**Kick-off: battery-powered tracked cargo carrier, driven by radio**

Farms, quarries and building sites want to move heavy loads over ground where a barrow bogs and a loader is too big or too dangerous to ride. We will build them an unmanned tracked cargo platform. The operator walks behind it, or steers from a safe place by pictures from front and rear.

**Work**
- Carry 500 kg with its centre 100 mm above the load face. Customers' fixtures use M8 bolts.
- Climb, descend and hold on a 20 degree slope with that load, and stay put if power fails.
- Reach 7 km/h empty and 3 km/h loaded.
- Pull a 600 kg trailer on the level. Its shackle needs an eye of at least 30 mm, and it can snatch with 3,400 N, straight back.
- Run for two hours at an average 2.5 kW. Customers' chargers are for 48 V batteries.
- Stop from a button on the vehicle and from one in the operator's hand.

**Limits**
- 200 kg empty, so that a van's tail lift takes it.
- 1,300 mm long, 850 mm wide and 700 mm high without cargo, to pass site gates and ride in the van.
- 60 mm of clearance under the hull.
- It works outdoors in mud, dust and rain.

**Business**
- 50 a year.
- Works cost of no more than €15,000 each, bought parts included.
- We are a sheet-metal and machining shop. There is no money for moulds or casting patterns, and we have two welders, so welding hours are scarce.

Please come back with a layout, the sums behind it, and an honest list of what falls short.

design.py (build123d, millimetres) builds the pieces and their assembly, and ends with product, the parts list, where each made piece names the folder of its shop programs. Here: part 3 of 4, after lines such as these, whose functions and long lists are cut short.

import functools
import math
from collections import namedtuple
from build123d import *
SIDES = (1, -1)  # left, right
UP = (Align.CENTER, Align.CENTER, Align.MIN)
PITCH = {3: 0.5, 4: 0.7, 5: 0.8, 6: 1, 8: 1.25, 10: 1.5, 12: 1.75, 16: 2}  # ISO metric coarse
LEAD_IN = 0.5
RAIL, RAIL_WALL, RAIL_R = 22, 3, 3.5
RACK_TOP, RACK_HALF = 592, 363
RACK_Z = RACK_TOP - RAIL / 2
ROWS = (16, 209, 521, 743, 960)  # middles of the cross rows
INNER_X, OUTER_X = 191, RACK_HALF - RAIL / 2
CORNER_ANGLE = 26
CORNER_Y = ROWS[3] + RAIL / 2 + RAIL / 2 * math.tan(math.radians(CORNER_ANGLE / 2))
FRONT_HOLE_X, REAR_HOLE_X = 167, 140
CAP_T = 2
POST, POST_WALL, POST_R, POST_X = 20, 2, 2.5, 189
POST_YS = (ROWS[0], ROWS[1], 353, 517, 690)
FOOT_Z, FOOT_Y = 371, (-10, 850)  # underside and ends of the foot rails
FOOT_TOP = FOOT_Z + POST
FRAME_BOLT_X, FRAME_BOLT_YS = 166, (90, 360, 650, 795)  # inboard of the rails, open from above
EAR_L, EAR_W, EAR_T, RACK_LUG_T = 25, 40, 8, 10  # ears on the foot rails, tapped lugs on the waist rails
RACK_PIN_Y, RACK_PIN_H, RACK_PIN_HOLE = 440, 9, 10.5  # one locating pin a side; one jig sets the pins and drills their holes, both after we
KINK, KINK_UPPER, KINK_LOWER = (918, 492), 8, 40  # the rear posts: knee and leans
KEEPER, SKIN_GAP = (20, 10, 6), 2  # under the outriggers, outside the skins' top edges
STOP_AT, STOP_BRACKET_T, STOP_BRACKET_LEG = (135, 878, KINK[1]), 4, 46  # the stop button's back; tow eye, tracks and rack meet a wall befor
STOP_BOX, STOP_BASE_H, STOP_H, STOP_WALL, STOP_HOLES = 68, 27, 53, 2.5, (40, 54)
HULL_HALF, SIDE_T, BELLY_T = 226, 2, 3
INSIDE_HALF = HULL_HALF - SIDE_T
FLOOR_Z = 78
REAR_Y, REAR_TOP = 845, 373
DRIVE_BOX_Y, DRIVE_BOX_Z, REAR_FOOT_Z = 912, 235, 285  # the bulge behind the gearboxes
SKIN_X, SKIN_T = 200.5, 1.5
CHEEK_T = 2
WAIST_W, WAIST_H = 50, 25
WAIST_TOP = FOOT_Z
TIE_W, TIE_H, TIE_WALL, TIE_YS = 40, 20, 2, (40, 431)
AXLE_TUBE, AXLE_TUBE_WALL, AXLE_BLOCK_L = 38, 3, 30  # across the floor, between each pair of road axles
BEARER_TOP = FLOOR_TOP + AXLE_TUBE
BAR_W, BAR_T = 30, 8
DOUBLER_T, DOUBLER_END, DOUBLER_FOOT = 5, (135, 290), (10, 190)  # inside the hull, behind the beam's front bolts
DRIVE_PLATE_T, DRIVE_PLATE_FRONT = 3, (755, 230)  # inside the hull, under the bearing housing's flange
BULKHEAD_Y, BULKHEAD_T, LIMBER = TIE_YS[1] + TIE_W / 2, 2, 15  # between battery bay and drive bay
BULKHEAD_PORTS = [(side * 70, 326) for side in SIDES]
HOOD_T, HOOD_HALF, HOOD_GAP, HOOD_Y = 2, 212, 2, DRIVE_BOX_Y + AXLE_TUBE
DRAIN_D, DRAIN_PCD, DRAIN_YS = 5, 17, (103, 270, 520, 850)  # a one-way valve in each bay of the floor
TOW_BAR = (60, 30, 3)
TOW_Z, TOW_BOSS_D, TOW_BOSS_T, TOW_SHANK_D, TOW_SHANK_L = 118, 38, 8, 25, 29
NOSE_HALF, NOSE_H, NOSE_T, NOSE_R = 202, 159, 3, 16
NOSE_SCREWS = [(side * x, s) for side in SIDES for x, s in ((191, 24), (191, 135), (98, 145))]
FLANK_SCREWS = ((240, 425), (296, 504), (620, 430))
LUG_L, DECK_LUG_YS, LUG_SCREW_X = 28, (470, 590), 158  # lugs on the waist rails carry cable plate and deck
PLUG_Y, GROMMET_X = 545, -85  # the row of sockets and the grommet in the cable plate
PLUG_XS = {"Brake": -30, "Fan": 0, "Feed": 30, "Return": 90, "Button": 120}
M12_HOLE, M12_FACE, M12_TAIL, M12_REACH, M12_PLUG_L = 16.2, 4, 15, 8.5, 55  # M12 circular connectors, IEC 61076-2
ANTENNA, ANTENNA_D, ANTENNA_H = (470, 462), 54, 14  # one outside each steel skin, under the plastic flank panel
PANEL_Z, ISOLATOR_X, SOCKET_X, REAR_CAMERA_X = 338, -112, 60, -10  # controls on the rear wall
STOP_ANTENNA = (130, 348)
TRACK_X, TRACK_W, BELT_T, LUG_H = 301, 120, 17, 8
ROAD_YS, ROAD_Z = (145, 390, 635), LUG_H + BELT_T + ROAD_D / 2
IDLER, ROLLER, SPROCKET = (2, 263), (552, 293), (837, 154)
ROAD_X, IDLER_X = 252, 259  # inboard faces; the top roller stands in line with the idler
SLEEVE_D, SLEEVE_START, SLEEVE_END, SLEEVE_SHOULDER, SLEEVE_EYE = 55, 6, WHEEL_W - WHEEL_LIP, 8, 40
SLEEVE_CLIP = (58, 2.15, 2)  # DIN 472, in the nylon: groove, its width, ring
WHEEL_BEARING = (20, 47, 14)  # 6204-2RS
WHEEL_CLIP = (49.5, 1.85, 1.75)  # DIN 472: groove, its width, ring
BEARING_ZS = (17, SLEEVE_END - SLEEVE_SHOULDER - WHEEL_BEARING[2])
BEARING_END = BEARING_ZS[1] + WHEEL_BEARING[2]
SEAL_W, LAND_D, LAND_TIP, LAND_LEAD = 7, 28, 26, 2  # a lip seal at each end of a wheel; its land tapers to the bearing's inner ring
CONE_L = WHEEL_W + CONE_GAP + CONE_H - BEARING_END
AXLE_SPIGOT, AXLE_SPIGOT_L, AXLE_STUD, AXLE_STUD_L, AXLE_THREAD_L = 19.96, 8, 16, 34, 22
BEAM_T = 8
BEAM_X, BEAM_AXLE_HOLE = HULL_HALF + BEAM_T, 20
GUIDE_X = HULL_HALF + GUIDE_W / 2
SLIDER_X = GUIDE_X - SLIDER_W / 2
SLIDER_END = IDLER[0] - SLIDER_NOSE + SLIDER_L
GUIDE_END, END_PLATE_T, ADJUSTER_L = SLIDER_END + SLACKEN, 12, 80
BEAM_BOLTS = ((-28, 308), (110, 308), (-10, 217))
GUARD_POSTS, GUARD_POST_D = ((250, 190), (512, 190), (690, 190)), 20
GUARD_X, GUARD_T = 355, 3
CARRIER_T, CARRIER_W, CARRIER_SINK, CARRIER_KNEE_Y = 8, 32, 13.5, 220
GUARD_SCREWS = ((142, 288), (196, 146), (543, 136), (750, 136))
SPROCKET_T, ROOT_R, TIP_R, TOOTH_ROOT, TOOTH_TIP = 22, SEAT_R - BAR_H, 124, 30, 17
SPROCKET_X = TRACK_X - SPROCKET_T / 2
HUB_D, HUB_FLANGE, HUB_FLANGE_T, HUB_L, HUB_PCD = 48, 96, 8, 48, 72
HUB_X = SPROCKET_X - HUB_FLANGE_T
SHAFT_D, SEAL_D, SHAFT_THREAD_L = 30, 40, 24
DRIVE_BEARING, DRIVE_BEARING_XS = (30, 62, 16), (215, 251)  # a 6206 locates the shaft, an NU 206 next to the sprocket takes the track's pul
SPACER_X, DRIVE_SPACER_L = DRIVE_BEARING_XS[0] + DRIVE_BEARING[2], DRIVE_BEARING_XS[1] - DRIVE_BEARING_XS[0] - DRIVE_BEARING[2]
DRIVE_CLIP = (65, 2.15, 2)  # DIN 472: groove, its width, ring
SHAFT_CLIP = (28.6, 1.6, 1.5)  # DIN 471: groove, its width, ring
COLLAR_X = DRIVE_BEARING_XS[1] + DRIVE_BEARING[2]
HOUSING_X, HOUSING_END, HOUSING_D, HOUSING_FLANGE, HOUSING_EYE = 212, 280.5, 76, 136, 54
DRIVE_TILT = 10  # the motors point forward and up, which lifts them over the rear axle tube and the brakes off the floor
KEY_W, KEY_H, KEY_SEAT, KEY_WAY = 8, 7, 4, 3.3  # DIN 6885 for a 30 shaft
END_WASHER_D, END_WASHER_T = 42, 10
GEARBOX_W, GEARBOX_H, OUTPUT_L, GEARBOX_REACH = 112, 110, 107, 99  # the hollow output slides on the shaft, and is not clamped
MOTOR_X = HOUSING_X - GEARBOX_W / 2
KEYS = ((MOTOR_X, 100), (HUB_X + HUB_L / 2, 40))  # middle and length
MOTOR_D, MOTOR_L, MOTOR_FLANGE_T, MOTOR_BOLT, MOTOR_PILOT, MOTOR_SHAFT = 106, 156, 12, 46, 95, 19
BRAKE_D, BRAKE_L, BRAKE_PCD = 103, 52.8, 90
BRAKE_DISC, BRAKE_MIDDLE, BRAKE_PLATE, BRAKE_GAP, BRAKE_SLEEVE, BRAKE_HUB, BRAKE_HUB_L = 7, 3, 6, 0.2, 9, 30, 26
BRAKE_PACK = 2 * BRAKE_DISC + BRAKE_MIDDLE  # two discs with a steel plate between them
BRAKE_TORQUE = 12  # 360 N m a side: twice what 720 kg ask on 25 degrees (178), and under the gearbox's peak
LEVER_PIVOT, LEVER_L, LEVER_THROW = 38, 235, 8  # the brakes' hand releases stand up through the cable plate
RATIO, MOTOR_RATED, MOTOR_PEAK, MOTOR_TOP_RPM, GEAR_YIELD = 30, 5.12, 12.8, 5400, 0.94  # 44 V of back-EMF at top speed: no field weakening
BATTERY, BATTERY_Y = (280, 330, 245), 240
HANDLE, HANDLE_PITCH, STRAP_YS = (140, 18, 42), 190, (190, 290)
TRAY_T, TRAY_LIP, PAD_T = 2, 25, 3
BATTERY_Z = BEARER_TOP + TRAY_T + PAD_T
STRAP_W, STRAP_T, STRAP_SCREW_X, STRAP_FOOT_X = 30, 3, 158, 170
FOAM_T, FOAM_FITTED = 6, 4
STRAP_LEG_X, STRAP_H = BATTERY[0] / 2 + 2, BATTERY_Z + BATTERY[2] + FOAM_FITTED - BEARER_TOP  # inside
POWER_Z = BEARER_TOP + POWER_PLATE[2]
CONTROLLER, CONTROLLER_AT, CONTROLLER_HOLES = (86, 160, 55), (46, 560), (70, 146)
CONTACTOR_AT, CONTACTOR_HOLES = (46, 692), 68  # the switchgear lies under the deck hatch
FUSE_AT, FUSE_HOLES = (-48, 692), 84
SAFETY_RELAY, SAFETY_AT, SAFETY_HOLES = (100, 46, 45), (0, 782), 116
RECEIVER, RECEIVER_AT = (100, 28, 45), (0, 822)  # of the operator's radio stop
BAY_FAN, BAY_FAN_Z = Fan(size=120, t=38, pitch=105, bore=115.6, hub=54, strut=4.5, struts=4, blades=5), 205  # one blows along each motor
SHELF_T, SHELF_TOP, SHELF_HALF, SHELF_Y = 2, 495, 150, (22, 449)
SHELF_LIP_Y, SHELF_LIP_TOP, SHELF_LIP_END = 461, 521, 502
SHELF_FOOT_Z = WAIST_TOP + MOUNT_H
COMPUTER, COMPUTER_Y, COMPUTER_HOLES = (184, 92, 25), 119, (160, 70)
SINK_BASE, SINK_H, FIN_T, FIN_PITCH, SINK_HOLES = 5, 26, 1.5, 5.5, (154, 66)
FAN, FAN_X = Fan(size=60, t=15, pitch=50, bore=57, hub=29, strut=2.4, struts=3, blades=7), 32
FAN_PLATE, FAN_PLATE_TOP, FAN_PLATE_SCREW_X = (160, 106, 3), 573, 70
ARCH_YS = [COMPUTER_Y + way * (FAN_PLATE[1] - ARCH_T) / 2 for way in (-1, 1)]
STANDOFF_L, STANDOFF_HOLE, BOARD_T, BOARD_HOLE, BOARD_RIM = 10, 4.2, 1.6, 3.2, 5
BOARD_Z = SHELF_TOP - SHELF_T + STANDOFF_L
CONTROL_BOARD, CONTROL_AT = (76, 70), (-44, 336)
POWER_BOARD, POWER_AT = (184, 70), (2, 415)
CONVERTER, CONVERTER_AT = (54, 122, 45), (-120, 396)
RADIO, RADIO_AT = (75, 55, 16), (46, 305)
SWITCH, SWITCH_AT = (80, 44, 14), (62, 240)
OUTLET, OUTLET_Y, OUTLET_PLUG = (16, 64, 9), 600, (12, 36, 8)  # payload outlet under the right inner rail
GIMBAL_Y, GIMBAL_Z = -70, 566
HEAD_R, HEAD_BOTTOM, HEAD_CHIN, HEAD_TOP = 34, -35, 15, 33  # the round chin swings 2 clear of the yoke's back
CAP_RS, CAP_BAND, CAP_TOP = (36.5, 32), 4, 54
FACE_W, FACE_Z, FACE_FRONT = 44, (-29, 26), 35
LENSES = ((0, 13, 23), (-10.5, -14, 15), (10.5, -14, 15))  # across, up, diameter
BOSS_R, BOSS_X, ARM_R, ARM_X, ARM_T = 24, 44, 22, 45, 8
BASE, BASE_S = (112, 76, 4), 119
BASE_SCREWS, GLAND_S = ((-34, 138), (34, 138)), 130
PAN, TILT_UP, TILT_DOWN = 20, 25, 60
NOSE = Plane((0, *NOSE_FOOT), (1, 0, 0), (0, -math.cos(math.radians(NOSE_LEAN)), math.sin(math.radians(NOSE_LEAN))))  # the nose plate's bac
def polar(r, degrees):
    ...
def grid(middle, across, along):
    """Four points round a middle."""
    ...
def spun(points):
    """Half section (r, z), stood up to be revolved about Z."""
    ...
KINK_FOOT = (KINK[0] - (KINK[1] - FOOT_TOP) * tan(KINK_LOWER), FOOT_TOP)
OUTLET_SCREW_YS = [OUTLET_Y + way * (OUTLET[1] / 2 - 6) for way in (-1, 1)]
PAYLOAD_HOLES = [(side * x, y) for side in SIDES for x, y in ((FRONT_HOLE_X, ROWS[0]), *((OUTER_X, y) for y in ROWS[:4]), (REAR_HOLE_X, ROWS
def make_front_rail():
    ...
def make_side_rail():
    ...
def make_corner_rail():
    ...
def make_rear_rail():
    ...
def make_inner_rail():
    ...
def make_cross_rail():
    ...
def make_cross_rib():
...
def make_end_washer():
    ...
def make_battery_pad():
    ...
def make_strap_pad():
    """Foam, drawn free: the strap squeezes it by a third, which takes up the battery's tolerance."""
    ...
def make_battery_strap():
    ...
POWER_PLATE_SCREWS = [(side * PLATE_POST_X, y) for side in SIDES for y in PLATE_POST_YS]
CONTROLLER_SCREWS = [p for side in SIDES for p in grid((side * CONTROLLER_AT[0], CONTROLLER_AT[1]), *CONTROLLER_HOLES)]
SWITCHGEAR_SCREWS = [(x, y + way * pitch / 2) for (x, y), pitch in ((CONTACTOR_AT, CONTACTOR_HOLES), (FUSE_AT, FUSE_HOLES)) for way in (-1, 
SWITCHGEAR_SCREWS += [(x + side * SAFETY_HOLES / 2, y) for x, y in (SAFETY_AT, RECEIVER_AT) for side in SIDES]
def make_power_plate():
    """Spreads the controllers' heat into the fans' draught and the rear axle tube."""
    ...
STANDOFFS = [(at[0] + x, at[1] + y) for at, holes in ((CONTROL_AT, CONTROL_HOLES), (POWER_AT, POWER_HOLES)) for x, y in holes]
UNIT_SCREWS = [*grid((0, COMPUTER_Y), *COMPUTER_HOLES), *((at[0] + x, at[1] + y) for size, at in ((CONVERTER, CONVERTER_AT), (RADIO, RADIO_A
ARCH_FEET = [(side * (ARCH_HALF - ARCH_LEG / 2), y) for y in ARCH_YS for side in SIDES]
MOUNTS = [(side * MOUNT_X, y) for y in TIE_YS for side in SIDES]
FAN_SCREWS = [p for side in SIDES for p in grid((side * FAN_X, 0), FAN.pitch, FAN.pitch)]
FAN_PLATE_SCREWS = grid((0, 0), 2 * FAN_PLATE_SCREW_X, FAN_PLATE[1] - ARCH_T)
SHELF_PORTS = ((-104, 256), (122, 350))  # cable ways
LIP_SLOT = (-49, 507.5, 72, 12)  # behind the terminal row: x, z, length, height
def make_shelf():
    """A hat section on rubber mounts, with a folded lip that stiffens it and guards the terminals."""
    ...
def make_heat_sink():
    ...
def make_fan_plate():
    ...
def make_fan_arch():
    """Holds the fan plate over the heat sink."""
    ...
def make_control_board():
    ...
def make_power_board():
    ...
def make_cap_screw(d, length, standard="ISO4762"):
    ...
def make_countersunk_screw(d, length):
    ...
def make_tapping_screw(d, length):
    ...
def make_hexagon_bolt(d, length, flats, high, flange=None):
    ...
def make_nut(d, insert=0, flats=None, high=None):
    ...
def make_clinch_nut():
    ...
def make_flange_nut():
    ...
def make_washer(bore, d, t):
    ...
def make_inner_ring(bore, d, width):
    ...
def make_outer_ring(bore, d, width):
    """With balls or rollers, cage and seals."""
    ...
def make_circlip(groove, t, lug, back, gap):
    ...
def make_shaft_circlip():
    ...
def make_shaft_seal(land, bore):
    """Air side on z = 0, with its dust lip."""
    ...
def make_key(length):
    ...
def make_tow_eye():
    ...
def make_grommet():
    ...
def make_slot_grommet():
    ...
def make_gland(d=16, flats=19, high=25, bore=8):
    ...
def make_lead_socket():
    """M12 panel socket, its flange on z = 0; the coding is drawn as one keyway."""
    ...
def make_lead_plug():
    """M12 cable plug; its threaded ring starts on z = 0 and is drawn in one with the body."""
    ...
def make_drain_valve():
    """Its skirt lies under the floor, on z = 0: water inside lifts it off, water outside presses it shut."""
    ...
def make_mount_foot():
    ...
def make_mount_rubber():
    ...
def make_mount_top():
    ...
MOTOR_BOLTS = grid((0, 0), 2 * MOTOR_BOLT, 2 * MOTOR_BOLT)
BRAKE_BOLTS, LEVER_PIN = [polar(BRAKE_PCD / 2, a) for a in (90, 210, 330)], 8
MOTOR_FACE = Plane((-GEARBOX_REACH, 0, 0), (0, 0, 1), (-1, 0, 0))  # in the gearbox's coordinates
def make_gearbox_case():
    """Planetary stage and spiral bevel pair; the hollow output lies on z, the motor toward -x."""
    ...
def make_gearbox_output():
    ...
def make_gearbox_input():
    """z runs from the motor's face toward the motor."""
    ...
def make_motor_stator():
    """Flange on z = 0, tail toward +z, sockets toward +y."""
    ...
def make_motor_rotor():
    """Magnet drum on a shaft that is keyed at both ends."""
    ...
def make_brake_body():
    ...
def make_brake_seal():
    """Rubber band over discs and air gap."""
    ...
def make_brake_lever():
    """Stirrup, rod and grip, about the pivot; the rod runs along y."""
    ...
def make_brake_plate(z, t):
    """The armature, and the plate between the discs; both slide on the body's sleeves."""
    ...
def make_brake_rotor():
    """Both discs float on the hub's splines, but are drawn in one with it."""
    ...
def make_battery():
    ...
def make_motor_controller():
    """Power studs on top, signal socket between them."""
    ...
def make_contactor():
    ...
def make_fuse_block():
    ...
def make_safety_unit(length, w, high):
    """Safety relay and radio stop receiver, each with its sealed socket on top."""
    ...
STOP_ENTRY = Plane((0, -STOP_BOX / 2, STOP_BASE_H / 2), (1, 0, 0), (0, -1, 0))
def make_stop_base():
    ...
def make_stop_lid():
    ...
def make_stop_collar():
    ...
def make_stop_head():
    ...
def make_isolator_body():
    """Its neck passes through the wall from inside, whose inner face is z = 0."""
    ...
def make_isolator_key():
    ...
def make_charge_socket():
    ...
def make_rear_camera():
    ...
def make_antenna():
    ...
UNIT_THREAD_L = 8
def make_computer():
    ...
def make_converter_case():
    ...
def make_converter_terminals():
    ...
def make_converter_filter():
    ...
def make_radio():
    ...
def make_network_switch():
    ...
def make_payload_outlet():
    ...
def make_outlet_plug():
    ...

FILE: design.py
def make_fan_frame(fan):
    """The air leaves past the struts, on z = 0."""
    with BuildPart() as frame:
        with BuildSketch():
            RectangleRounded(fan.size, fan.size, 4.2)
            Circle(fan.bore / 2, mode=Mode.SUBTRACT)
            with GridLocations(fan.pitch, fan.pitch, 2, 2):
                Circle(4.3 / 2, mode=Mode.SUBTRACT)
        extrude(amount=fan.t)
        Cylinder(fan.hub / 2, fan.strut, align=UP)
        with PolarLocations((fan.hub + fan.bore) / 4, fan.struts, -90):
            Box((fan.bore - fan.hub) / 2 + 2, 3.8, fan.strut, align=UP)
    return frame.part


def make_fan_rotor(fan):
    low, high, tip = fan.strut + 0.4, fan.t - 0.5, fan.bore / 2 - 0.8
    with BuildPart() as blade:
        for r, lean in ((0.8 * fan.hub / 2, 48), (tip + 2, 32)):
            half = (high - low - 1.6) / 2 / math.sin(math.radians(lean))
            with BuildSketch(Plane((r, 0, (low + high) / 2), (0, *polar(1, lean)), (1, 0, 0))):
                Rectangle(2 * half, 1)
        loft()
        Cylinder(tip, fan.t, align=UP, mode=Mode.INTERSECT)
    with BuildPart() as rotor:
        with Locations((0, 0, low)):
            Cylinder(fan.hub / 2, high - low, align=UP)
        with PolarLocations(0, fan.blades):
            add(blade.part)
    return rotor.part


# The gimbal's pieces stand about the point where its two axes cross.
YOKE_BACK = Plane(NOSE.origin - Vector(0, GIMBAL_Y, GIMBAL_Z), NOSE.x_dir, NOSE.z_dir).offset(NOSE_T + BASE[2])
YOKE_T, PIVOT_D, PIVOT_L = 4, 20, 6
SHOULDER = ((8, 50, 18), (24, 41, 23), (HEAD_TOP + 1.5, 36, 31))  # from the bosses up into the cap: height, half across, half along
CAP_PORTS = ((-50, 17, (-3, 1)), (-120, 4, ()))  # service socket and breather: angle, width, pins

def make_gimbal_yoke():
    rear = lambda s: tuple(YOKE_BACK.from_local_coords((0, s)))[1:]
    top, bottom = rear(BASE_S + 35), rear(BASE_S + 1)
    tangent = lambda p, way: polar(ARM_R, math.degrees(math.atan2(p[1], p[0]) + way * math.acos(ARM_R / math.hypot(*p))))
    with BuildPart() as yoke:
        with BuildSketch(Plane.YZ):
            Circle(ARM_R)
            Polygon(tangent(bottom, -1), bottom, top, tangent(top, 1), (0, 0), align=None)
        extrude(amount=ARM_X + ARM_T, both=True)
        cheeks = yoke.edges().group_by(Axis.X)
        chamfer([e for e in cheeks[0] + cheeks[-1] if YOKE_BACK.to_local_coords(e.center()).Z > 1], 2)
        with Locations(YOKE_BACK.offset(YOKE_T)):
            Box(2 * ARM_X, 4 * NOSE_H, NOSE_H, align=UP, mode=Mode.SUBTRACT)
        for side in SIDES:  # tilt motor on the left, bearing on the right
            with Locations(Location((side * ARM_X, 0, 0), (0, -side * 90, 0))):
                Cylinder(ARM_R - 2, ARM_X - BOSS_X - 0.5, align=UP)
                Cylinder(PIVOT_D / 2, ARM_X - BOSS_X + PIVOT_L, align=UP)
        with Locations(YOKE_BACK):
            with Locations((0, GLAND_S)):
                Cylinder(8.5, YOKE_T, align=UP, mode=Mode.SUBTRACT)
            with Locations(*BASE_SCREWS):
                Cylinder(4, YOKE_T + 3, align=UP)
                Cylinder(4 / 2, YOKE_T + 2, align=UP, mode=Mode.SUBTRACT)
    return yoke.part


def gimbal_face(turn=0, gap=0):
    with BuildPart() as face:
        with BuildSketch(Plane.XZ.rotated((0, 0, turn))):
            with Locations((0, sum(FACE_Z) / 2)):
                RectangleRounded(FACE_W + 2 * gap, FACE_Z[1] - FACE_Z[0] + 2 * gap, 7)
        extrude(amount=FACE_FRONT + gap)
    return face.part


def make_gimbal_cradle():
    """Round cap with the pan motor, and the two side bosses."""
    seam = HEAD_TOP + 0.5
    with BuildPart() as cradle:
        for z, across, along in SHOULDER:
            with BuildSketch(Plane.XY.offset(z)):
                Ellipse(across, along)
        loft()
        Box(2 * BOSS_X - 2, 4 * HEAD_R, 4 * HEAD_R, mode=Mode.INTERSECT)
        for side in SIDES:
            with Locations(Location((0, 0, 0), (0, side * 90, 0))):
                add(Part() + revolve(spun([(0, 20), (BOSS_R + 5, 20), (BOSS_R + 1, BOSS_X - 9, 20), (BOSS_R, BOSS_X, 1.5), (0, BOSS_X)]), Axis.Z, mode=Mode.PRIVATE))
        Cylinder(HEAD_R + 0.5, 2 * seam, mode=Mode.SUBTRACT)
        for turn in (-PAN, -PAN / 2, PAN / 2, PAN):  # room for the face as it pans
            add(gimbal_face(turn, 0.6), mode=Mode.SUBTRACT)
        band = seam + CAP_BAND
        revolve(spun([(0, seam), (CAP_RS[0], seam), (CAP_RS[0], band), (CAP_RS[0] - 1, band), (CAP_RS[0] - 1, band + 0.6), (CAP_RS[0], band + 0.6), (CAP_RS[1], CAP_TOP, 1.5), (0, CAP_TOP)]), Axis.Z)
        with Locations((0, 0, seam)):
            Cylinder(PIVOT_D / 2 + 0.05, PIVOT_L + 0.5, align=UP, mode=Mode.SUBTRACT)
        for angle, wide, pins in CAP_PORTS:
            with Locations(Location((*polar(CAP_RS[1] - 3, angle), CAP_TOP - 7), (0, 0, angle))):
                Box(10, wide, 7, align=(Align.MIN, Align.CENTER, Align.CENTER), mode=Mode.SUBTRACT)
                for y in pins:
                    with Locations((0, y, 0)):
                        Box(6, 1.5, 4.5)
        for side in SIDES:
            with Locations(Location((side * BOSS_X, 0, 0), (0, -side * 90, 0))):
                Cylinder(PIVOT_D / 2 + 0.05, PIVOT_L + 0.1, align=UP, mode=Mode.SUBTRACT)
    return cradle.part


LENS_DEEP = 5


def make_gimbal_head():
    with BuildPart() as head:
        revolve(spun([(0, HEAD_BOTTOM), (HEAD_R, HEAD_BOTTOM, HEAD_CHIN), (HEAD_R, HEAD_TOP), (PIVOT_D / 2, HEAD_TOP), (PIVOT_D / 2, HEAD_TOP + PIVOT_L), (0, HEAD_TOP + PIVOT_L)]), Axis.Z)
        add(gimbal_face())
        chamfer(head.faces().sort_by(Axis.Y)[0].edges(), 0.9)
        with BuildSketch(Plane.XZ.offset(FACE_FRONT)):
            for x, z, d in LENSES:
                with Locations((x, z)):
                    Circle(d / 2)
        extrude(amount=-LENS_DEEP, mode=Mode.SUBTRACT)
    return head.part


def make_lens(d):
    with BuildPart() as lens:
        revolve(spun([(0, 0), (d / 2 - 0.05, 0), (d / 2 - 0.05, 3), (0.36 * d, 3), (0.3 * d, 1.8), (0.2 * d, 3, 0.3 * d), (0, 3.4)]), Axis.Z)
    return lens.part


# ======== Places


def at(x, y, z, axis=(0, 0, 1), x_dir=None):
    """A place whose z runs along axis."""
    return Plane((x, y, z), x_dir or ((1, 0, 0) if not axis[0] else (0, axis[0], 0)), axis).location


def out(side, x, y, z, way=1):
    """On one side, with z pointing outboard (way -1: inboard) and y up."""
    return at(side * x, y, z, (side * way, 0, 0))


def sheet(side, x, t):
    """A plate drawn in side view, between x and x + t from the middle."""
    return Plane.YZ.offset(x if side > 0 else -x - t).location


def lengthwise(x, z, flip=1):
    return at(x, 0, z, (0, 0, flip), (0, 1, 0))


def leaning(side, foot, lean):
    return at(side * POST_X, *foot, (1, 0, 0), (0, *polar(1, 90 - lean)))


def on_wall(x, y=REAR_Y, z=PANEL_Z, way=1):
    return at(x, y, z, (0, way, 0))


def gearbox(side):
    return Plane.YZ.offset(side * MOTOR_X).location * Pos(*SPROCKET) * Rot(0, 0, -DRIVE_TILT)


def housing(side, x):
    return out(side, x, *SPROCKET) * Rot(0, 0, -side * DRIVE_TILT)


MOTOR_WAY = (0, *polar(1, 180 - DRIVE_TILT))


def motor(side, z=0):
    return at(*(Vector(side * MOTOR_X, *SPROCKET) + Vector(*MOTOR_WAY) * (GEARBOX_REACH + z)), MOTOR_WAY)


def lever(side):
    return at(*motor(side, MOTOR_L + LEVER_PIVOT).position, (0, -1, 0))


def both_sides(ys, z):
    return [Pos(0, y, z) * Rot(0, 0, 90 - side * 90) for side in SIDES for y in ys]


def key_seat(side, x):
    return Pos(side * x, SPROCKET[0], SPROCKET[1] + SHAFT_D / 2 - KEY_SEAT)


def adjuster(side, y):
    return at(side * GUIDE_X, y, IDLER[1], (0, 1, 0), (0, 0, 1))


STATIONS = [("idler", IDLER_X, *IDLER), *((f"road wheel {k + 1}", ROAD_X, y, ROAD_Z) for k, y in enumerate(ROAD_YS)), ("top roller", IDLER_X, *ROLLER)]
WHEELS = [out(side, *station[1:]) for side in SIDES for station in STATIONS]
CONED = [out(side, *station[1:]) * Pos(0, 0, BEARING_END) for side in SIDES for station in STATIONS[:4]]
GIMBAL = Pos(0, GIMBAL_Y, GIMBAL_Z)
UNDER_SHELF = lambda x, y: at(x, y, SHELF_TOP - SHELF_T, (0, 0, -1))
FAN_Z = FAN_PLATE_TOP - FAN_PLATE[2] - FAN.t
BAY_FAN_Y = BULKHEAD_Y + BULKHEAD_T + BAY_FAN.t
STOP = at(*STOP_AT, (0, 1, 0), (-1, 0, 0))
SOCKETS = {name: Pos(x, PLUG_Y, CABLE_PLATE_TOP) for name, x in PLUG_XS.items()}
PLUGGED = Pos(0, 0, M12_FACE - M12_REACH)
GROMMET_PLACES = [Pos(GROMMET_X, PLUG_Y, CABLE_PLATE_TOP), *(Pos(*p, SHELF_TOP) for p in SHELF_PORTS), *(on_wall(x, BULKHEAD_Y, z, -1) for x, z in BULKHEAD_PORTS)]


def copies(piece, places):
    return [place * piece for place in places]


if __name__ == "__main__":
    assembly = Compound(children=[
        Pos() * make_belly_plate(),  # Belly plate-1
        Pos() * make_left_hull_side(),  # Left hull side-1
        Pos() * make_right_hull_side(),  # Right hull side-1
        *copies(make_upper_skin(), [sheet(s, SKIN_X, SKIN_T) for s in SIDES]),  # Upper skin
        *copies(make_rear_cheek(), [sheet(s, HULL_HALF, CHEEK_T) for s in SIDES]),  # Rear cheek
        NOSE.location * make_nose_frame(),  # Nose frame-1
        *copies(make_waist_rail(), [lengthwise(s * (INSIDE_HALF - WAIST_W / 2), WAIST_TOP - WAIST_H / 2, s) for s in SIDES]),  # Waist rail
        *copies(make_cross_tie(), [Pos(0, y, WAIST_TOP - TIE_H / 2) for y in TIE_YS]),  # Cross tie
        *copies(make_axle_tube(), [Pos(0, y, ROAD_Z) for y in ROAD_YS]),  # Axle tube
        *copies(make_axle_block(), [out(s, INSIDE_HALF - AXLE_BLOCK_L, y, ROAD_Z) for s in SIDES for y in ROAD_YS]),  # Axle block
        *copies(make_doubler(), [sheet(s, INSIDE_HALF - DOUBLER_T, DOUBLER_T) for s in SIDES]),  # Doubler
        *copies(make_drive_plate(), [sheet(s, INSIDE_HALF - DRIVE_PLATE_T, DRIVE_PLATE_T) for s in SIDES]),  # Drive plate
        on_wall(0, BULKHEAD_Y + BULKHEAD_T, 0, -1) * make_bulkhead(),  # Bulkhead-1
        *copies(make_battery_bearer(), [Pos(0, BEARER_Y) * lengthwise(s * STRAP_SCREW_X, BEARER_TOP - BAR_T / 2) for s in SIDES]),  # Battery bearer
        *copies(make_plate_post(), [*(Pos(*p, BEARER_TOP) for p in POWER_PLATE_SCREWS), *(on_wall(x, HOOD_Y, z) for x, z in HOOD_POSTS)]),  # Plate post
        on_wall(0, DRIVE_BOX_Y + TOW_BAR[1] / 2, TOW_Z) * make_tow_bar(),  # Tow bar-1
        on_wall(0, DRIVE_BOX_Y + TOW_BAR[1], TOW_Z) * make_tow_boss(),  # Tow boss-1
        Pos(0, BATTERY_Y, BEARER_TOP) * make_battery_tray(),  # Battery tray-1
        *copies(make_rack_pin(), [Pos(s * POST_X, RACK_PIN_Y, WAIST_TOP) for s in SIDES]),  # Rack pin
        *copies(make_tie_bush(), [Pos(*p, WAIST_TOP) for p in MOUNTS]),  # Tie bush
        *copies(make_rack_lug(), both_sides(FRAME_BOLT_YS, WAIST_TOP - RACK_LUG_T / 2)),  # Rack lug
        *copies(make_deck_lug(), both_sides(DECK_LUG_YS, WAIST_TOP - BAR_T / 2)),  # Deck lug
        *copies(make_clinch_nut(), [at(*p, DECK_UNDER - BELLY_T, (0, 0, -1)) for p in REAR_DECK_SCREWS]),  # Deck nut
        *copies(make_clinch_nut(), [on_wall(x, REAR_Y - BELLY_T, z, -1) for x, z in HOOD_NUTS]),  # Hood nut
        *copies(make_drain_valve(), [Pos(0, y, FLOOR_Z) for y in DRAIN_YS]),  # Drain valve
        # rack frame
        Pos(0, ROWS[0], RACK_Z) * make_front_rail(),  # Front rail-1
        *copies(make_rail_cap(), [out(s, RACK_HALF - CAP_T, ROWS[0], RACK_Z) for s in SIDES]),  # Rail cap
        *copies(make_side_rail(), [lengthwise(s * OUTER_X, RACK_Z, s) for s in SIDES]),  # Side rail
        *copies(make_corner_rail(), [at(s * OUTER_X, CORNER_Y, RACK_Z, (0, 0, s), (*polar(1, 90 + s * CORNER_ANGLE), 0)) for s in SIDES]),  # Corner rail
        Pos(0, ROWS[4], RACK_Z) * make_rear_rail(),  # Rear rail-1
        *copies(make_inner_rail(), [lengthwise(s * INNER_X, RACK_Z) for s in SIDES]),  # Inner rail
        *copies(make_cross_rail(), [Pos(0, y, RACK_Z) for y in ROWS[1:4]]),  # Cross rail
        *copies(make_cross_rib(), [Pos(0, y, RACK_TOP - RAIL) for y in ROWS[1:4]]),  # Cross rib
        *copies(make_outrigger(), both_sides(ROWS[1:4], RACK_Z)),  # Outrigger
        *copies(make_rack_sleeve(), [Pos(*p, RACK_Z) for p in PAYLOAD_HOLES]),  # Rack sleeve
        *copies(make_skin_keeper(), [Pos(s * (SKIN_X + SKIN_T + SKIN_GAP + KEEPER[0] / 2), y + 3, RACK_TOP - RAIL - KEEPER[2]) for s in SIDES for y in ROWS[1:4]]),  # Skin keeper
        *copies(make_post(), [leaning(s, (y, FOOT_TOP), 0) for s in SIDES for y in POST_YS]),  # Post
        *copies(make_upper_rear_post(), [leaning(s, KINK, KINK_UPPER) for s in SIDES]),  # Upper rear post
        *copies(make_lower_rear_post(), [leaning(s, KINK_FOOT, KINK_LOWER) for s in SIDES]),  # Lower rear post
        *copies(make_foot_rail(), [lengthwise(s * POST_X, FOOT_Z + POST / 2) for s in SIDES]),  # Foot rail
        *copies(make_foot_cap(), [on_wall(s * POST_X, FOOT_Y[1], FOOT_Z + POST / 2) for s in SIDES]),  # Foot cap
        *copies(make_rack_ear(), both_sides(FRAME_BOLT_YS, FOOT_Z + EAR_T / 2)),  # Rack ear
        at(*STOP_AT, (0, -1, 0)) * make_stop_bracket(),  # Stop bracket-1
        *copies(make_hexagon_bolt(8, 20, 13, 8.1, (18, 1.2)), [Pos(s * FRAME_BOLT_X, y, FOOT_Z + EAR_T) for s in SIDES for y in FRAME_BOLT_YS]),  # Frame bolt
        *copies(make_nut(8), [at(s * REAR_HOLE_X, ROWS[4], RACK_TOP - RAIL, (0, 0, -1)) for s in SIDES]),  # Weld nut
        # covers and gimbal
        NOSE.location * make_nose_plate(),  # Nose plate-1
        *copies(make_cap_screw(8, 12), [NOSE.location * Pos(*p, NOSE_T) for p in NOSE_SCREWS]),  # Nose screw
        NOSE.location * Pos(0, BASE_S, NOSE_T) * make_gimbal_base(),  # Gimbal base-1
        NOSE.location * at(0, GLAND_S, NOSE_T, (0, 0, -1)) * make_gland(),  # Cable gland-1
        *copies(make_cap_screw(4, 12), [NOSE.location * at(*p, 0, (0, 0, -1)) for p in BASE_SCREWS]),  # Gimbal screw
        GIMBAL * make_gimbal_yoke(),  # Gimbal yoke-1
        GIMBAL * make_gimbal_cradle(),  # Gimbal cradle-1
        GIMBAL * make_gimbal_head(),  # Gimbal head-1
        *copies(make_lens(LENSES[0][2]), [GIMBAL * at(x, LENS_DEEP - FACE_FRONT, z, (0, -1, 0)) for x, z, _ in LENSES[:1]]),  # Main lens
        *copies(make_lens(LENSES[1][2]), [GIMBAL * at(x, LENS_DEEP - FACE_FRONT, z, (0, -1, 0)) for x, z, _ in LENSES[1:]]),  # Stereo lens
        Plane.YZ.offset(SKIN_X + SKIN_T).location * make_left_flank_panel(),  # Left flank panel-1
        Plane.YZ.offset(-SKIN_X - SKIN_T).location * make_right_flank_panel(),  # Right flank panel-1
        *copies(make_tapping_screw(4.8, 19), [out(s, SKIN_X, *p, -1) for s in SIDES for p in FLANK_SCREWS]),  # Flank screw
        Pos(0, 0, WAIST_TOP) * make_cable_plate(),  # Cable plate-1
        Pos() * make_rear_deck(),  # Rear deck-1
        *copies(make_cap_screw(6, 12), [*(Pos(*p, CABLE_PLATE_TOP) for p in LUG_SCREWS[:2]), *(Pos(*p) for p in DECK_SCREWS)]),  # Deck screw
        *copies(make_grommet(), GROMMET_PLACES),  # Grommet
        on_wall(LIP_SLOT[0], SHELF_LIP_Y, LIP_SLOT[1]) * make_slot_grommet(),  # Slot grommet-1
        VENT_FACE.location * make_vent_mat(),  # Vent mat-1
        Pos() * make_vent_hood(),  # Vent hood-1
        *copies(make_cap_screw(6, 12), [on_wall(x, y + HOOD_T, z) for y, places in ((REAR_Y, HOOD_NUTS), (HOOD_Y, HOOD_POSTS)) for x, z in places]),  # Hood screw
        SOCKETS["Brake"] * make_lead_socket(),  # Brake socket-1
        SOCKETS["Fan"] * make_lead_socket(),  # Fan socket-1
        SOCKETS["Feed"] * make_lead_socket(),  # Feed socket-1
        SOCKETS["Return"] * make_lead_socket(),  # Return socket-1
        SOCKETS["Button"] * make_lead_socket(),  # Button socket-1
        *copies(make_nut(16, 0, 19, 2.8), [at(x, PLUG_Y, WAIST_TOP, (0, 0, -1)) for x in PLUG_XS.values()]),  # Socket nut
        SOCKETS["Brake"] * PLUGGED * make_lead_plug(),  # Brake plug-1
        SOCKETS["Fan"] * PLUGGED * make_lead_plug(),  # Fan plug-1
        SOCKETS["Feed"] * PLUGGED * make_lead_plug(),  # Feed plug-1
        SOCKETS["Return"] * PLUGGED * make_lead_plug(),  # Return plug-1
        SOCKETS["Button"] * PLUGGED * make_lead_plug(),  # Button plug-1
        # beams, tensioners and wheels
        *copies(make_track_beam(), [sheet(s, HULL_HALF, BEAM_T) for s in SIDES]),  # Track beam
        *copies(make_tension_guide(), [at(s * GUIDE_X, *IDLER, (s, 0, 0), (0, 1, 0)) for s in SIDES]),  # Tension guide
        *copies(make_guide_end(), [on_wall(s * GUIDE_X, GUIDE_END, IDLER[1]) for s in SIDES]),  # Guide end
        *copies(make_slider(), [at(s * SLIDER_X, *IDLER, (s, 0, 0), (0, 1, 0)) for s in SIDES]),  # Slider
        *copies(make_hexagon_bolt(12, ADJUSTER_L, 18, 7.5), [adjuster(s, SLIDER_END + ADJUSTER_L) for s in SIDES]),  # Tension bolt
        *copies(make_nut(12), [adjuster(s, GUIDE_END + END_PLATE_T) for s in SIDES]),  # Lock nut
        *copies(make_cap_screw(10, 30), [out(s, BEAM_X, *p) for s in SIDES for p in BEAM_BOLTS]),  # Beam screw
        *copies(make_nut(10, 3), [out(s, INSIDE_HALF - DOUBLER_T, *p, -1) for s in SIDES for p in BEAM_BOLTS]),  # Beam nut
        *copies(make_idler_axle(), [out(s, SLIDER_X, *IDLER) for s in SIDES]),  # Idler axle
        *copies(make_road_axle(), [out(s, BEAM_X, *p) for s in SIDES for p in AXLES[:3]]),  # Road axle
        *copies(make_roller_axle(), [out(s, BEAM_X, *ROLLER) for s in SIDES]),  # Roller axle
        *copies(make_flange_nut(), [out(s, INSIDE_HALF, *ROLLER, -1) for s in SIDES]),  # Axle nut
        *copies(make_idler_wheel(), [out(s, IDLER_X, *IDLER) for s in SIDES]),  # Idler wheel
        *copies(make_road_wheel(), [out(s, ROAD_X, *p) for s in SIDES for p in AXLES[:3]]),  # Road wheel
        *copies(make_top_roller(), [out(s, IDLER_X, *ROLLER) for s in SIDES]),  # Top roller
        *copies(make_wheel_sleeve(), WHEELS),  # Wheel sleeve
        *copies(make_inner_ring(*WHEEL_BEARING), [w * Pos(0, 0, z) for w in WHEELS for z in BEARING_ZS]),  # Wheel bearing inner
        *copies(make_outer_ring(*WHEEL_BEARING), [w * Pos(0, 0, z) for w in WHEELS for z in BEARING_ZS]),  # Wheel bearing outer
        *copies(make_wheel_spacer(), [w * Pos(0, 0, BEARING_ZS[0] + WHEEL_BEARING[2]) for w in WHEELS]),  # Wheel spacer
        *copies(make_circlip(WHEEL_CLIP[0], WHEEL_CLIP[2], 6.4, 4.4, 7.3), [w * Pos(0, 0, BEARING_ZS[0] - WHEEL_CLIP[2]) for w in WHEELS]),  # Wheel circlip
        *copies(make_shaft_seal(LAND_D, WHEEL_BEARING[1]), [w * Pos(0, 0, SLEEVE_START + 2 * LEAD_IN) for w in WHEELS]),  # Inner wheel seal
        *copies(make_shaft_seal(LAND_D, SLEEVE_EYE), [w * at(0, 0, SLEEVE_END, (0, 0, -1)) for w in WHEELS]),  # Outer wheel seal
        *copies(make_circlip(SLEEVE_CLIP[0], SLEEVE_CLIP[2], 6.8, 5, 7.8), [w * Pos(0, 0, SLEEVE_START - SLEEVE_CLIP[2]) for w in WHEELS]),  # Sleeve circlip
        *copies(make_cone_washer(), CONED),  # Cone washer
        *copies(make_cap_screw(12, 30, "DIN7984"), [w * Pos(0, 0, CONE_L) for w in CONED]),  # Wheel screw
        *copies(make_track(), [Plane.YZ.offset(s * TRACK_X).location for s in SIDES]),  # Track
        # guards
        *copies(make_guard_post(), [out(s, BEAM_X, *p) for s in SIDES for p in GUARD_POSTS]),  # Guard post
        *copies(make_cap_screw(8, 25), [out(s, INSIDE_HALF, *p, -1) for s in SIDES for p in GUARD_POSTS]),  # Post screw
        Plane.YZ.offset(GUARD_X - CARRIER_T).location * make_left_guard_carrier(),  # Left guard carrier-1
        Plane.YZ.offset(CARRIER_T - GUARD_X).location * make_right_guard_carrier(),  # Right guard carrier-1
        *copies(make_countersunk_screw(6, 20), [out(s, GUARD_X, *p) for s in SIDES for p in GUARD_POSTS]),  # Carrier screw
        *copies(make_roller_cap(), [out(s, IDLER_X + BEARING_END, *ROLLER) for s in SIDES]),  # Roller cap
        *copies(make_guard_plate(), [sheet(s, GUARD_X, GUARD_T) for s in SIDES]),  # Guard plate
        *copies(make_cap_screw(8, 12, "DIN7984"), [out(s, GUARD_X + GUARD_T, *p) for s in SIDES for p in GUARD_SCREWS]),  # Guard screw
        *copies(make_cap_screw(8, 30, "DIN7984"), [out(s, GUARD_X + GUARD_T, *ROLLER) for s in SIDES]),  # Roller screw
        # final drives
        *copies(make_bearing_housing(), [housing(s, HOUSING_X) for s in SIDES]),  # Bearing housing
        *copies(make_housing_gasket(), [housing(s, HOUSING_X + HOUSING_FLANGE_T) for s in SIDES]),  # Housing gasket
        *copies(make_cap_screw(10, 40), [out(s, BEAM_X, *p) for s in SIDES for p in HOUSING_BOLTS]),  # Housing screw
        *copies(make_cap_screw(6, 25), [out(s, BEAM_X, *p) for s in SIDES for p in KEEP_SCREWS]),  # Keep screw
        *copies(make_inner_ring(*DRIVE_BEARING), [out(s, DRIVE_BEARING_XS[0], *SPROCKET) for s in SIDES]),  # Drive bearing inner
        *copies(make_outer_ring(*DRIVE_BEARING), [out(s, DRIVE_BEARING_XS[0], *SPROCKET) for s in SIDES]),  # Drive bearing outer
        *copies(make_inner_ring(*DRIVE_BEARING), [out(s, DRIVE_BEARING_XS[1], *SPROCKET) for s in SIDES]),  # Roller bearing inner
        *copies(make_outer_ring(*DRIVE_BEARING), [out(s, DRIVE_BEARING_XS[1], *SPROCKET) for s in SIDES]),  # Roller bearing outer
        *copies(make_shaft_spacer(), [out(s, SPACER_X, *SPROCKET) for s in SIDES]),  # Shaft spacer
        *copies(make_housing_spacer(), [out(s, SPACER_X, *SPROCKET) for s in SIDES]),  # Housing spacer
        *copies(make_shaft_circlip(), [out(s, DRIVE_BEARING_XS[0] - SHAFT_CLIP[2], *SPROCKET) for s in SIDES]),  # Shaft circlip
        *copies(make_circlip(DRIVE_CLIP[0], DRIVE_CLIP[2], 7.3, 5.5, 8.1), [out(s, COLLAR_X, *SPROCKET) for s in SIDES]),  # Drive circlip
        *copies(make_shaft_seal(SEAL_D, DRIVE_BEARING[1]), [out(s, HOUSING_END - 1, *SPROCKET, -1) for s in SIDES]),  # Shaft seal
        *copies(make_drive_shaft(), [out(s, 0, *SPROCKET) for s in SIDES]),  # Drive shaft
        *copies(make_key(KEYS[0][1]), [key_seat(s, KEYS[0][0]) for s in SIDES]),  # Gearbox key
        *copies(make_key(KEYS[1][1]), [key_seat(s, KEYS[1][0]) for s in SIDES]),  # Hub key
        *copies(make_sprocket_hub(), [out(s, HUB_X, *SPROCKET) * Rot(0, 0, 90) for s in SIDES]),  # Sprocket hub
        *copies(make_sprocket(), [out(s, SPROCKET_X, *SPROCKET) for s in SIDES]),  # Sprocket
        *copies(make_sprocket_bush(), [out(s, SPROCKET_X, *SPROCKET) * Pos(*p) for s in SIDES for p in HUB_BOLTS]),  # Sprocket bush
        *copies(make_hexagon_bolt(8, 30, 13, 8.1, (18, 1.2)), [out(s, SPROCKET_X + SPROCKET_T, *SPROCKET) * Pos(*p) for s in SIDES for p in HUB_BOLTS]),  # Sprocket bolt
        *copies(make_end_washer(), [out(s, HUB_X + HUB_L, *SPROCKET) for s in SIDES]),  # End washer
        *copies(make_cap_screw(10, 30), [out(s, HUB_X + HUB_L + END_WASHER_T, *SPROCKET) for s in SIDES]),  # Shaft screw
        *copies(make_gearbox_case(), [gearbox(s) for s in SIDES]),  # Gearbox case
        *copies(make_gearbox_output(), [gearbox(s) * Rot(0, 0, DRIVE_TILT) for s in SIDES]),  # Gearbox output

        *copies(make_gearbox_input(), [motor(s) for s in SIDES]),  # Gearbox input
        *copies(make_motor_stator(), [motor(s) for s in SIDES]),  # Motor stator
        *copies(make_motor_rotor(), [motor(s) for s in SIDES]),  # Motor rotor
        *copies(make_cap_screw(8, 25), [motor(s, MOTOR_FLANGE_T) * Pos(*p) for s in SIDES for p in MOTOR_BOLTS]),  # Motor screw
        *copies(make_brake_body(), [motor(s, MOTOR_L) for s in SIDES]),  # Brake body
        *copies(make_brake_plate(BRAKE_PACK, BRAKE_PLATE), [motor(s, MOTOR_L) for s in SIDES]),  # Brake plate
        *copies(make_brake_plate(BRAKE_DISC, BRAKE_MIDDLE), [motor(s, MOTOR_L) for s in SIDES]),  # Brake middle plate
        *copies(make_brake_rotor(), [motor(s, MOTOR_L) for s in SIDES]),  # Brake rotor
        *copies(make_brake_seal(), [motor(s, MOTOR_L) for s in SIDES]),  # Brake seal
        *copies(make_brake_lever(), [lever(s) for s in SIDES]),  # Brake lever
        *copies(make_cap_screw(5, 65), [motor(s, MOTOR_L + BRAKE_L) * Pos(*p) for s in SIDES for p in BRAKE_BOLTS]),  # Brake screw
        *copies(make_fan_frame(BAY_FAN), [on_wall(s * MOTOR_X, BAY_FAN_Y, BAY_FAN_Z, -1) for s in SIDES]),  # Bay fan frame
        *copies(make_fan_rotor(BAY_FAN), [on_wall(s * MOTOR_X, BAY_FAN_Y, BAY_FAN_Z, -1) for s in SIDES]),  # Bay fan rotor
        *copies(make_cap_screw(4, 50), [on_wall(x, BULKHEAD_Y, z, -1) for x, z in BAY_FAN_SCREWS]),  # Bay fan screw
        # battery, power bay and rear wall
        Pos(0, BATTERY_Y, BEARER_TOP + TRAY_T) * make_battery_pad(),  # Battery pad-1
        Pos(0, BATTERY_Y, BATTERY_Z) * make_battery(),  # Battery-1
        *copies(make_strap_pad(), [Pos(0, y, BEARER_TOP + STRAP_H - FOAM_T) for y in STRAP_YS]),  # Strap pad
        *copies(make_battery_strap(), [Pos(0, y, BEARER_TOP) for y in STRAP_YS]),  # Battery strap
        *copies(make_cap_screw(6, 12), [Pos(s * STRAP_SCREW_X, y, BEARER_TOP + STRAP_T) for y in STRAP_YS for s in SIDES]),  # Strap screw
        Pos(0, 0, BEARER_TOP) * make_power_plate(),  # Power plate-1
        *copies(make_cap_screw(6, 16), [Pos(*p, POWER_Z) for p in POWER_PLATE_SCREWS]),  # Plate screw
        *copies(make_motor_controller(), [Pos(s * CONTROLLER_AT[0], CONTROLLER_AT[1], POWER_Z) for s in SIDES]),  # Motor controller
        Pos(*CONTACTOR_AT, POWER_Z) * make_contactor(),  # Contactor-1
        Pos(*FUSE_AT, POWER_Z) * make_fuse_block(),  # Fuse block-1
        Pos(*SAFETY_AT, POWER_Z) * make_safety_unit(*SAFETY_RELAY),  # Safety relay-1
        Pos(*RECEIVER_AT, POWER_Z) * make_safety_unit(*RECEIVER),  # Stop receiver-1
        *copies(make_cap_screw(5, 12), [Pos(*p, POWER_Z + 6) for p in (*CONTROLLER_SCREWS, *SWITCHGEAR_SCREWS)]),  # Power screw
        STOP * make_stop_base(),  # Stop button base-1
        STOP * make_stop_lid(),  # Stop button lid-1
        STOP * make_stop_collar(),  # Stop button collar-1
        STOP * make_stop_head(),  # Stop button head-1
        STOP * STOP_ENTRY.location * make_gland(),  # Stop gland-1
        *copies(make_cap_screw(4, 8), [STOP * Pos(*p, STOP_WALL) for p in STOP_SCREWS]),  # Stop screw
        on_wall(ISOLATOR_X, REAR_Y - BELLY_T) * make_isolator_body(),  # Isolator body-1
        on_wall(ISOLATOR_X, REAR_Y - BELLY_T) * make_isolator_key(),  # Isolator key-1
        on_wall(SOCKET_X) * make_charge_socket(),  # Charge socket-1
        on_wall(REAR_CAMERA_X) * make_rear_camera(),  # Rear camera-1
        *copies(make_antenna(), [out(s, SKIN_X + SKIN_T, *ANTENNA) for s in SIDES]),  # Antenna
        on_wall(STOP_ANTENNA[0], REAR_Y, STOP_ANTENNA[1]) * make_antenna(),  # Stop antenna-1
        *copies(make_nut(24, 0, 30, 4), [on_wall(ISOLATOR_X), on_wall(SOCKET_X, REAR_Y - BELLY_T, way=-1)]),  # Panel nut
        on_wall(REAR_CAMERA_X, REAR_Y - BELLY_T, way=-1) * make_nut(20, 0, 24, 3),  # Camera nut-1
        *copies(make_nut(16, 0, 19, 2.8), [*(out(s, SKIN_X, *ANTENNA, -1) for s in SIDES), on_wall(STOP_ANTENNA[0], REAR_Y - BELLY_T, STOP_ANTENNA[1], -1)]),  # Antenna nut
        on_wall(0, DRIVE_BOX_Y + TOW_BAR[1] + TOW_BOSS_T, TOW_Z) * make_tow_eye(),  # Tow eye-1
        # electronics shelf
        *copies(make_mount_foot(), [Pos(*p, WAIST_TOP) for p in MOUNTS]),  # Mount foot
        *copies(make_mount_rubber(), [Pos(*p, WAIST_TOP) for p in MOUNTS]),  # Mount rubber
        *copies(make_mount_top(), [Pos(*p, WAIST_TOP) for p in MOUNTS]),  # Mount top
        Pos() * make_shelf(),  # Shelf-1
        *copies(make_nut(4, 1.8), [Pos(*p, SHELF_FOOT_Z + SHELF_T) for p in MOUNTS]),  # Shelf nut
        Pos(0, COMPUTER_Y, SHELF_TOP) * make_computer(),  # Computer-1
        Pos(0, COMPUTER_Y, SHELF_TOP + COMPUTER[2]) * make_heat_sink(),  # Heat sink-1
        *copies(make_cap_screw(3, 10), [Pos(*p, SHELF_TOP + COMPUTER[2] + SINK_BASE) for p in grid((0, COMPUTER_Y), *SINK_HOLES)]),  # Sink screw
        *copies(make_fan_arch(), [at(0, y, SHELF_TOP, (0, -1, 0)) for y in ARCH_YS]),  # Fan arch
        Pos(0, COMPUTER_Y, FAN_Z + FAN.t) * make_fan_plate(),  # Fan plate-1
        *copies(make_cap_screw(3, 8), [*(UNDER_SHELF(*p) for p in ARCH_FEET), *(Pos(x, COMPUTER_Y + y, FAN_PLATE_TOP) for x, y in FAN_PLATE_SCREWS)]),  # Arch screw
        *copies(make_fan_frame(FAN), [Pos(s * FAN_X, COMPUTER_Y, FAN_Z) for s in SIDES]),  # Fan frame
        *copies(make_fan_rotor(FAN), [Pos(s * FAN_X, COMPUTER_Y, FAN_Z) for s in SIDES]),  # Fan rotor
        *copies(make_cap_screw(4, 25), [Pos(x, COMPUTER_Y + y, FAN_PLATE_TOP) for x, y in FAN_SCREWS]),  # Fan screw
        *copies(make_nut(4, 1.8), [*(at(x, COMPUTER_Y + y, FAN_Z, (0, 0, -1)) for x, y in FAN_SCREWS), *(on_wall(x, BAY_FAN_Y, z) for x, z in BAY_FAN_SCREWS)]),  # Fan nut
        Pos(*CONVERTER_AT, SHELF_TOP) * make_converter_case(),  # Converter case-1
        Pos(*CONVERTER_AT, SHELF_TOP) * make_converter_terminals(),  # Converter terminals-1
        Pos(*CONVERTER_AT, SHELF_TOP) * make_converter_filter(),  # Converter filter-1
        Pos(*RADIO_AT, SHELF_TOP) * make_radio(),  # Radio-1
        Pos(*SWITCH_AT, SHELF_TOP) * make_network_switch(),  # Network switch-1
        *copies(make_cap_screw(4, 8), [UNDER_SHELF(*p) for p in UNIT_SCREWS]),  # Unit screw
        *copies(make_washer(3, STANDOFF_HOLE, STANDOFF_L), [Pos(*p, SHELF_TOP - SHELF_T) for p in STANDOFFS]),  # Standoff
        Pos(*CONTROL_AT, BOARD_Z) * make_control_board(),  # Control board-1
        Pos(*POWER_AT, BOARD_Z) * make_power_board(),  # Power board-1
        *copies(make_cap_screw(3, 6), [Pos(*p, BOARD_Z + BOARD_T) for p in STANDOFFS]),  # Board screw
        Pos(-INNER_X, OUTLET_Y, RACK_TOP - RAIL - OUTLET[2]) * make_payload_outlet(),  # Payload outlet-1
        Pos(-INNER_X, OUTLET_Y, RACK_TOP - RAIL - OUTLET[2]) * make_outlet_plug(),  # Outlet plug-1
        *copies(make_cap_screw(4, 14), [at(-INNER_X, y, RACK_TOP - RAIL - OUTLET[2], (0, 0, -1)) for y in OUTLET_SCREW_YS]),  # Outlet screw
    ])

    # ---- Pieces
    STEEL, S355, ALUMINIUM, SHEET_ALUMINIUM, NYLON = "mild steel S235", "structural steel S355", "aluminium 6061-T6", "aluminium 5052-H32", "PA6"
    AXLE_STEEL, BAR_STEEL, STAINLESS = "alloy steel 42CrMo4", "free-cutting steel 11SMnPb30", "stainless steel 303"
    OLIVE, BLACK, PALE, WHEEL_GREY, ZINC = "#6b715e paint", "#2b2b2b paint", "#a7aaa1 paint", "#4d4e4e plastic", "zinc steel"

    def made(material, finish, *names, **more):
        return {name: {"folder": name.lower().replace(" ", "_"), "material": material, "finish": finish, **more} for name in names}

    def bought(name, finish=None, material=None, grams=None, threads=None, **more):
        entry = {"bought": name, "finish": finish, "material": material, "grams": grams, "threads": threads, **more}
        return {key: value for key, value in entry.items() if value}

    def thread(male, d, start, end, at=(0, 0), pitch=None):
        return {"male": male, "d": d, "pitch": pitch or PITCH[d], "from": [*at, start], "to": [*at, end]}

    def low_head(d, length, grams):
        return bought(f"low head socket screw DIN 7984 M{d} x {length}, A2", "stainless steel", "stainless steel 304", grams, [thread(True, d, 0, -length)])

    def unit_threads(holes):
        return [thread(False, 4, 0, UNIT_THREAD_L, p) for p in holes]

    GEARBOX = f"right-angle planetary gearbox {RATIO}:1, 200 N m, 400 N m peak, hollow output 30"
    MOTOR = "brushless motor 48 V, 5.1 N m, 66 A, 5400 rpm, 7 N m for ten minutes, finned, with thermistor, Hall sensors, 1024-line encoder and steel brake face"
    BRAKE = f"spring-applied twin-disc brake, size 8, {BRAKE_TORQUE} N m, 24 V 25 W, bore 19, 6000 rpm, with cover band, lockable hand release and its switch"
    CAMERA = "camera gimbal with two brushless servo motors, stereo and night vision, 24 V 12 W over Ethernet"
    BEARING = "deep groove ball bearing 6206-2RS, 30 x 62 x 16"
    SEALED_BEARING = "deep groove ball bearing 6204-2RS, 20 x 47 x 14"
    ROLLER_BEARING = "cylindrical roller bearing NU 206, 30 x 62 x 16, 36 kN static, packed with grease"
    STOP_STATION = "emergency stop station 68 x 68, 40 mm head in a guard ring, 2 NC contacts 24 V 3 A"
    CODINGS = {"Brake": "M12 A, 8 pins, 30 V, 2 A", "Fan": "M12 T, 4 pins, 63 V, 12 A", "Feed": "M12 L, 5 pins, 63 V, 16 A", "Return": "M12 B, 5 pins, 60 V, 4 A", "Button": "M12 A, 4 pins, 250 V, 4 A"}  # no plug fits another's socket
    PAYLOAD = "keyed payload socket with its latching plug, 24 V 3 A and Ethernet"
    MOUNT = "rubber buffer mount 15 x 15 M4, two studs 10 mm"
    SMALL_FAN = "axial fan with brushless motor, 60 x 60 x 15, 12 V 1.6 W, 28 m3/h"
    LARGE_FAN = "axial fan with sealed brushless motor, 120 x 120 x 38, 24 V 6.7 W, 185 m3/h"
    SUPPLY = "DC-DC converter 48 V to 24 V 240 W, with input filter"
    ISOLATOR = "battery isolator switch 48 V 250 A, with detent"
    on_motor_face = lambda p, z: list(MOTOR_FACE.from_local_coords((*p, z)))
    on_yoke = lambda p, z: list(YOKE_BACK.from_local_coords((*p, z)))

    pieces = {
        **made(STEEL, OLIVE, "Belly plate", "Left hull side", "Right hull side", "Upper skin", "Rear cheek", "Nose frame", "Waist rail", "Cross tie", "Battery bearer", "Bulkhead"),
        **made(STEEL, OLIVE, "Axle tube", "Doubler", "Drive plate", "Plate post", "Rack pin", "Rack lug", "Tie bush", "Deck lug", "Tow bar", "Tow boss", "Battery tray"),
        **made(STEEL, OLIVE, "Guide end", threads=[thread(False, 12, 0, END_PLATE_T)]),
        **made(STEEL, OLIVE, "Axle block", threads=[thread(False, AXLE_STUD, 0, AXLE_BLOCK_L)]),
        **made(STEEL, "#7b8170 paint", "Nose plate"),
        **made(S355, OLIVE, "Track beam", "Tension guide"),
        **made(S355, BLACK, "Front rail", "Side rail", "Corner rail", "Rear rail", "Inner rail", "Cross rail", "Cross rib", "Outrigger"),
        **made(STEEL, BLACK, "Rail cap", "Post", "Upper rear post", "Lower rear post", "Foot rail", "Foot cap", "Rack sleeve", "Skin keeper", "Rack ear", "Stop bracket"),
        **made(STEEL, ZINC, "Battery strap", "Wheel sleeve", "Wheel spacer", "Shaft spacer", "Housing spacer"),
        **made("steel C45", ZINC, "Slider"),
        **made(BAR_STEEL, ZINC, "Sprocket bush"),
        **made(AXLE_STEEL, ZINC, "End washer"),
        **made(AXLE_STEEL, "blackened steel", "Idler axle", "Roller axle", "Drive shaft", "Sprocket hub"),
        **made(AXLE_STEEL, "blackened steel", "Road axle", threads=[thread(True, AXLE_STUD, -AXLE_SPIGOT_L - AXLE_RELIEF[1], -AXLE_STUD_L)]),
        **made(STAINLESS, "stainless steel", "Cone washer", "Roller cap"),
        **made(NYLON, WHEEL_GREY, "Idler wheel", "Road wheel", "Top roller", "Sprocket"),
        **made("HDPE", "#303131 plastic", "Left flank panel", "Right flank panel"),
        **made(SHEET_ALUMINIUM, PALE, "Guard plate"),
        **made(SHEET_ALUMINIUM, "#3a3b3b paint", "Rear deck", "Cable plate", "Vent hood"),
        **made(SHEET_ALUMINIUM, "#858784 paint", "Shelf"),
        **made(ALUMINIUM, BLACK, "Gimbal base", "Guard post", "Left guard carrier", "Right guard carrier"),
        **made(ALUMINIUM, "aluminium", "Bearing housing", "Power plate"),
        **made(ALUMINIUM, "#5f6163 anodised", "Fan plate"),
        **made(ALUMINIUM, "#1f4a52 anodised", "Fan arch"),
        **made("aluminium 6063-T6", "#77797b anodised", "Heat sink"),
        **made("card", "grey", "Housing gasket"),
        **made("rubber EPDM", "black rubber", "Battery pad"),
        **made("foam", "black", "Strap pad", "Vent mat"),
        **made("FR4", "green", "Control board"),
        **made("FR4", "#2c3440 plastic", "Power board"),
        # Machine screws without a locking nut are set with threadlocker, which the joins leave out
        "Nose screw": bought("ISO4762 M8x12", "stainless steel"),
        **{name: bought(size, "blackened steel") for name, size in {"Arch screw": "ISO4762 M3x8", "Fan screw": "ISO4762 M4x25", "Deck screw": "ISO4762 M6x12", "Hood screw": "ISO4762 M6x12", "Flank screw": "TAPPING 4.8x19"}.items()},
        **{name: bought(size) for name, size in {
            "Weld nut": "ISO4032 M8", "Deck nut": "CLINCH M6", "Hood nut": "CLINCH M6", "Gimbal screw": "ISO4762 M4x12", "Cable gland": "GLAND M16", "Stop gland": "GLAND M16", "Outlet screw": "ISO4762 M4x14", "Stop screw": "ISO4762 M4x8",
            "Tension bolt": f"ISO4017 M12x{ADJUSTER_L}", "Lock nut": "ISO4032 M12", "Beam screw": "ISO4762 M10x30", "Beam nut": "ISO7040 M10",
            "Post screw": "ISO4762 M8x25", "Carrier screw": "ISO10642 M6x20", "Housing screw": "ISO4762 M10x40", "Keep screw": "ISO4762 M6x25",
            "Motor screw": "ISO4762 M8x25", "Brake screw": "ISO4762 M5x65", "Strap screw": "ISO4762 M6x12", "Plate screw": "ISO4762 M6x16", "Power screw": "ISO4762 M5x12",
            "Shelf nut": "ISO10511 M4", "Sink screw": "ISO4762 M3x10", "Fan nut": "ISO10511 M4", "Bay fan screw": "ISO4762 M4x50", "Unit screw": "ISO4762 M4x8",
            "Standoff": "STANDOFF M3x10", "Board screw": "ISO4762 M3x6"}.items()},
        "Wheel screw": low_head(12, 30, 34),
        "Guard screw": low_head(8, 12, 8),
        "Roller screw": low_head(8, 30, 14),
        "Shaft screw": bought("socket cap screw ISO 4762 M10 x 30, class 10.9, zinc flake", ZINC, ZINC, 30, [thread(True, 10, 0, -30)]),  # tightened to 60 N m
        "Axle nut": bought("locking flange nut M16, class 10, zinc plated, DIN 6927", ZINC, ZINC, 48, [thread(False, 16, 0, 16)]),
        "Sprocket bolt": bought("hex flange bolt M8 x 30, class 8.8, zinc plated, DIN 6921", ZINC, ZINC, 20, [thread(True, 8, -2.5, -30)]),
        "Frame bolt": bought("hex flange bolt M8 x 20, class 8.8, zinc plated, DIN 6921", ZINC, ZINC, 17, [thread(True, 8, -2.5, -20)]),
        "Tow eye": bought("eye bolt DIN580 M16, 700 kg, steel C15E, zinc-plated", ZINC, ZINC, 273, [thread(True, 16, 0, -27)]),
        "Shaft circlip": bought("shaft circlip DIN 471 30 x 1.5, groove 28.6 x 1.6", "blackened steel", "spring steel", 3.2, flexible=True),
        "Wheel circlip": bought("bore circlip DIN 472 47 x 1.75, groove 49.5 x 1.85", "blackened steel", "spring steel", 6.5, flexible=True),
        "Sleeve circlip": bought("bore circlip DIN 472 55 x 2, groove 58 x 2.15, zinc flake", ZINC, "spring steel", 9, flexible=True),
        "Drive circlip": bought("bore circlip DIN 472 62 x 2, groove 65 x 2.15", "blackened steel", "spring steel", 12, flexible=True),
        "Wheel bearing inner": bought(SEALED_BEARING, "steel", "bearing steel 100Cr6", 32),
        "Wheel bearing outer": bought(SEALED_BEARING, "steel", "bearing steel 100Cr6", 74),
        "Drive bearing inner": bought(BEARING, "steel", "bearing steel 100Cr6", 60),
        "Drive bearing outer": bought(BEARING, "steel", "bearing steel 100Cr6", 140),
        "Roller bearing inner": bought(ROLLER_BEARING, "steel", "bearing steel 100Cr6", 50),
        "Roller bearing outer": bought(ROLLER_BEARING, "steel", "bearing steel 100Cr6", 155),
        "Shaft seal": bought("rotary shaft seal 40 x 62 x 7, type AS, nbr", "black rubber", "rubber NBR", 27),
        "Inner wheel seal": bought("rotary shaft seal 28 x 47 x 7, type AS, nbr", "black rubber", "rubber NBR", 16),  # grease fills the room between each seal and its bearing
        "Outer wheel seal": bought("rotary shaft seal 28 x 40 x 7, type AS, nbr", "black rubber", "rubber NBR", 9),
        "Gearbox key": bought("parallel key DIN6885 A 8 x 7 x 100, steel C45", "steel", "steel C45", 43),
        "Hub key": bought("parallel key DIN6885 A 8 x 7 x 40, steel C45", "steel", "steel C45", 17),
        "Grommet": bought("rubber grommet for a 40 mm hole, 40 x 32, 2 mm panel", "black rubber", "rubber", 7, flexible=True),
        "Slot grommet": bought(f"oblong rubber grommet for a {LIP_SLOT[2]} x {LIP_SLOT[3]} slot, 2 mm panel", "black rubber", "rubber", 4),
        "Drain valve": bought("umbrella valve 27 mm, one-way, for a 5 mm hole in 3 mm sheet", "black rubber", "rubber EPDM", 1.2),
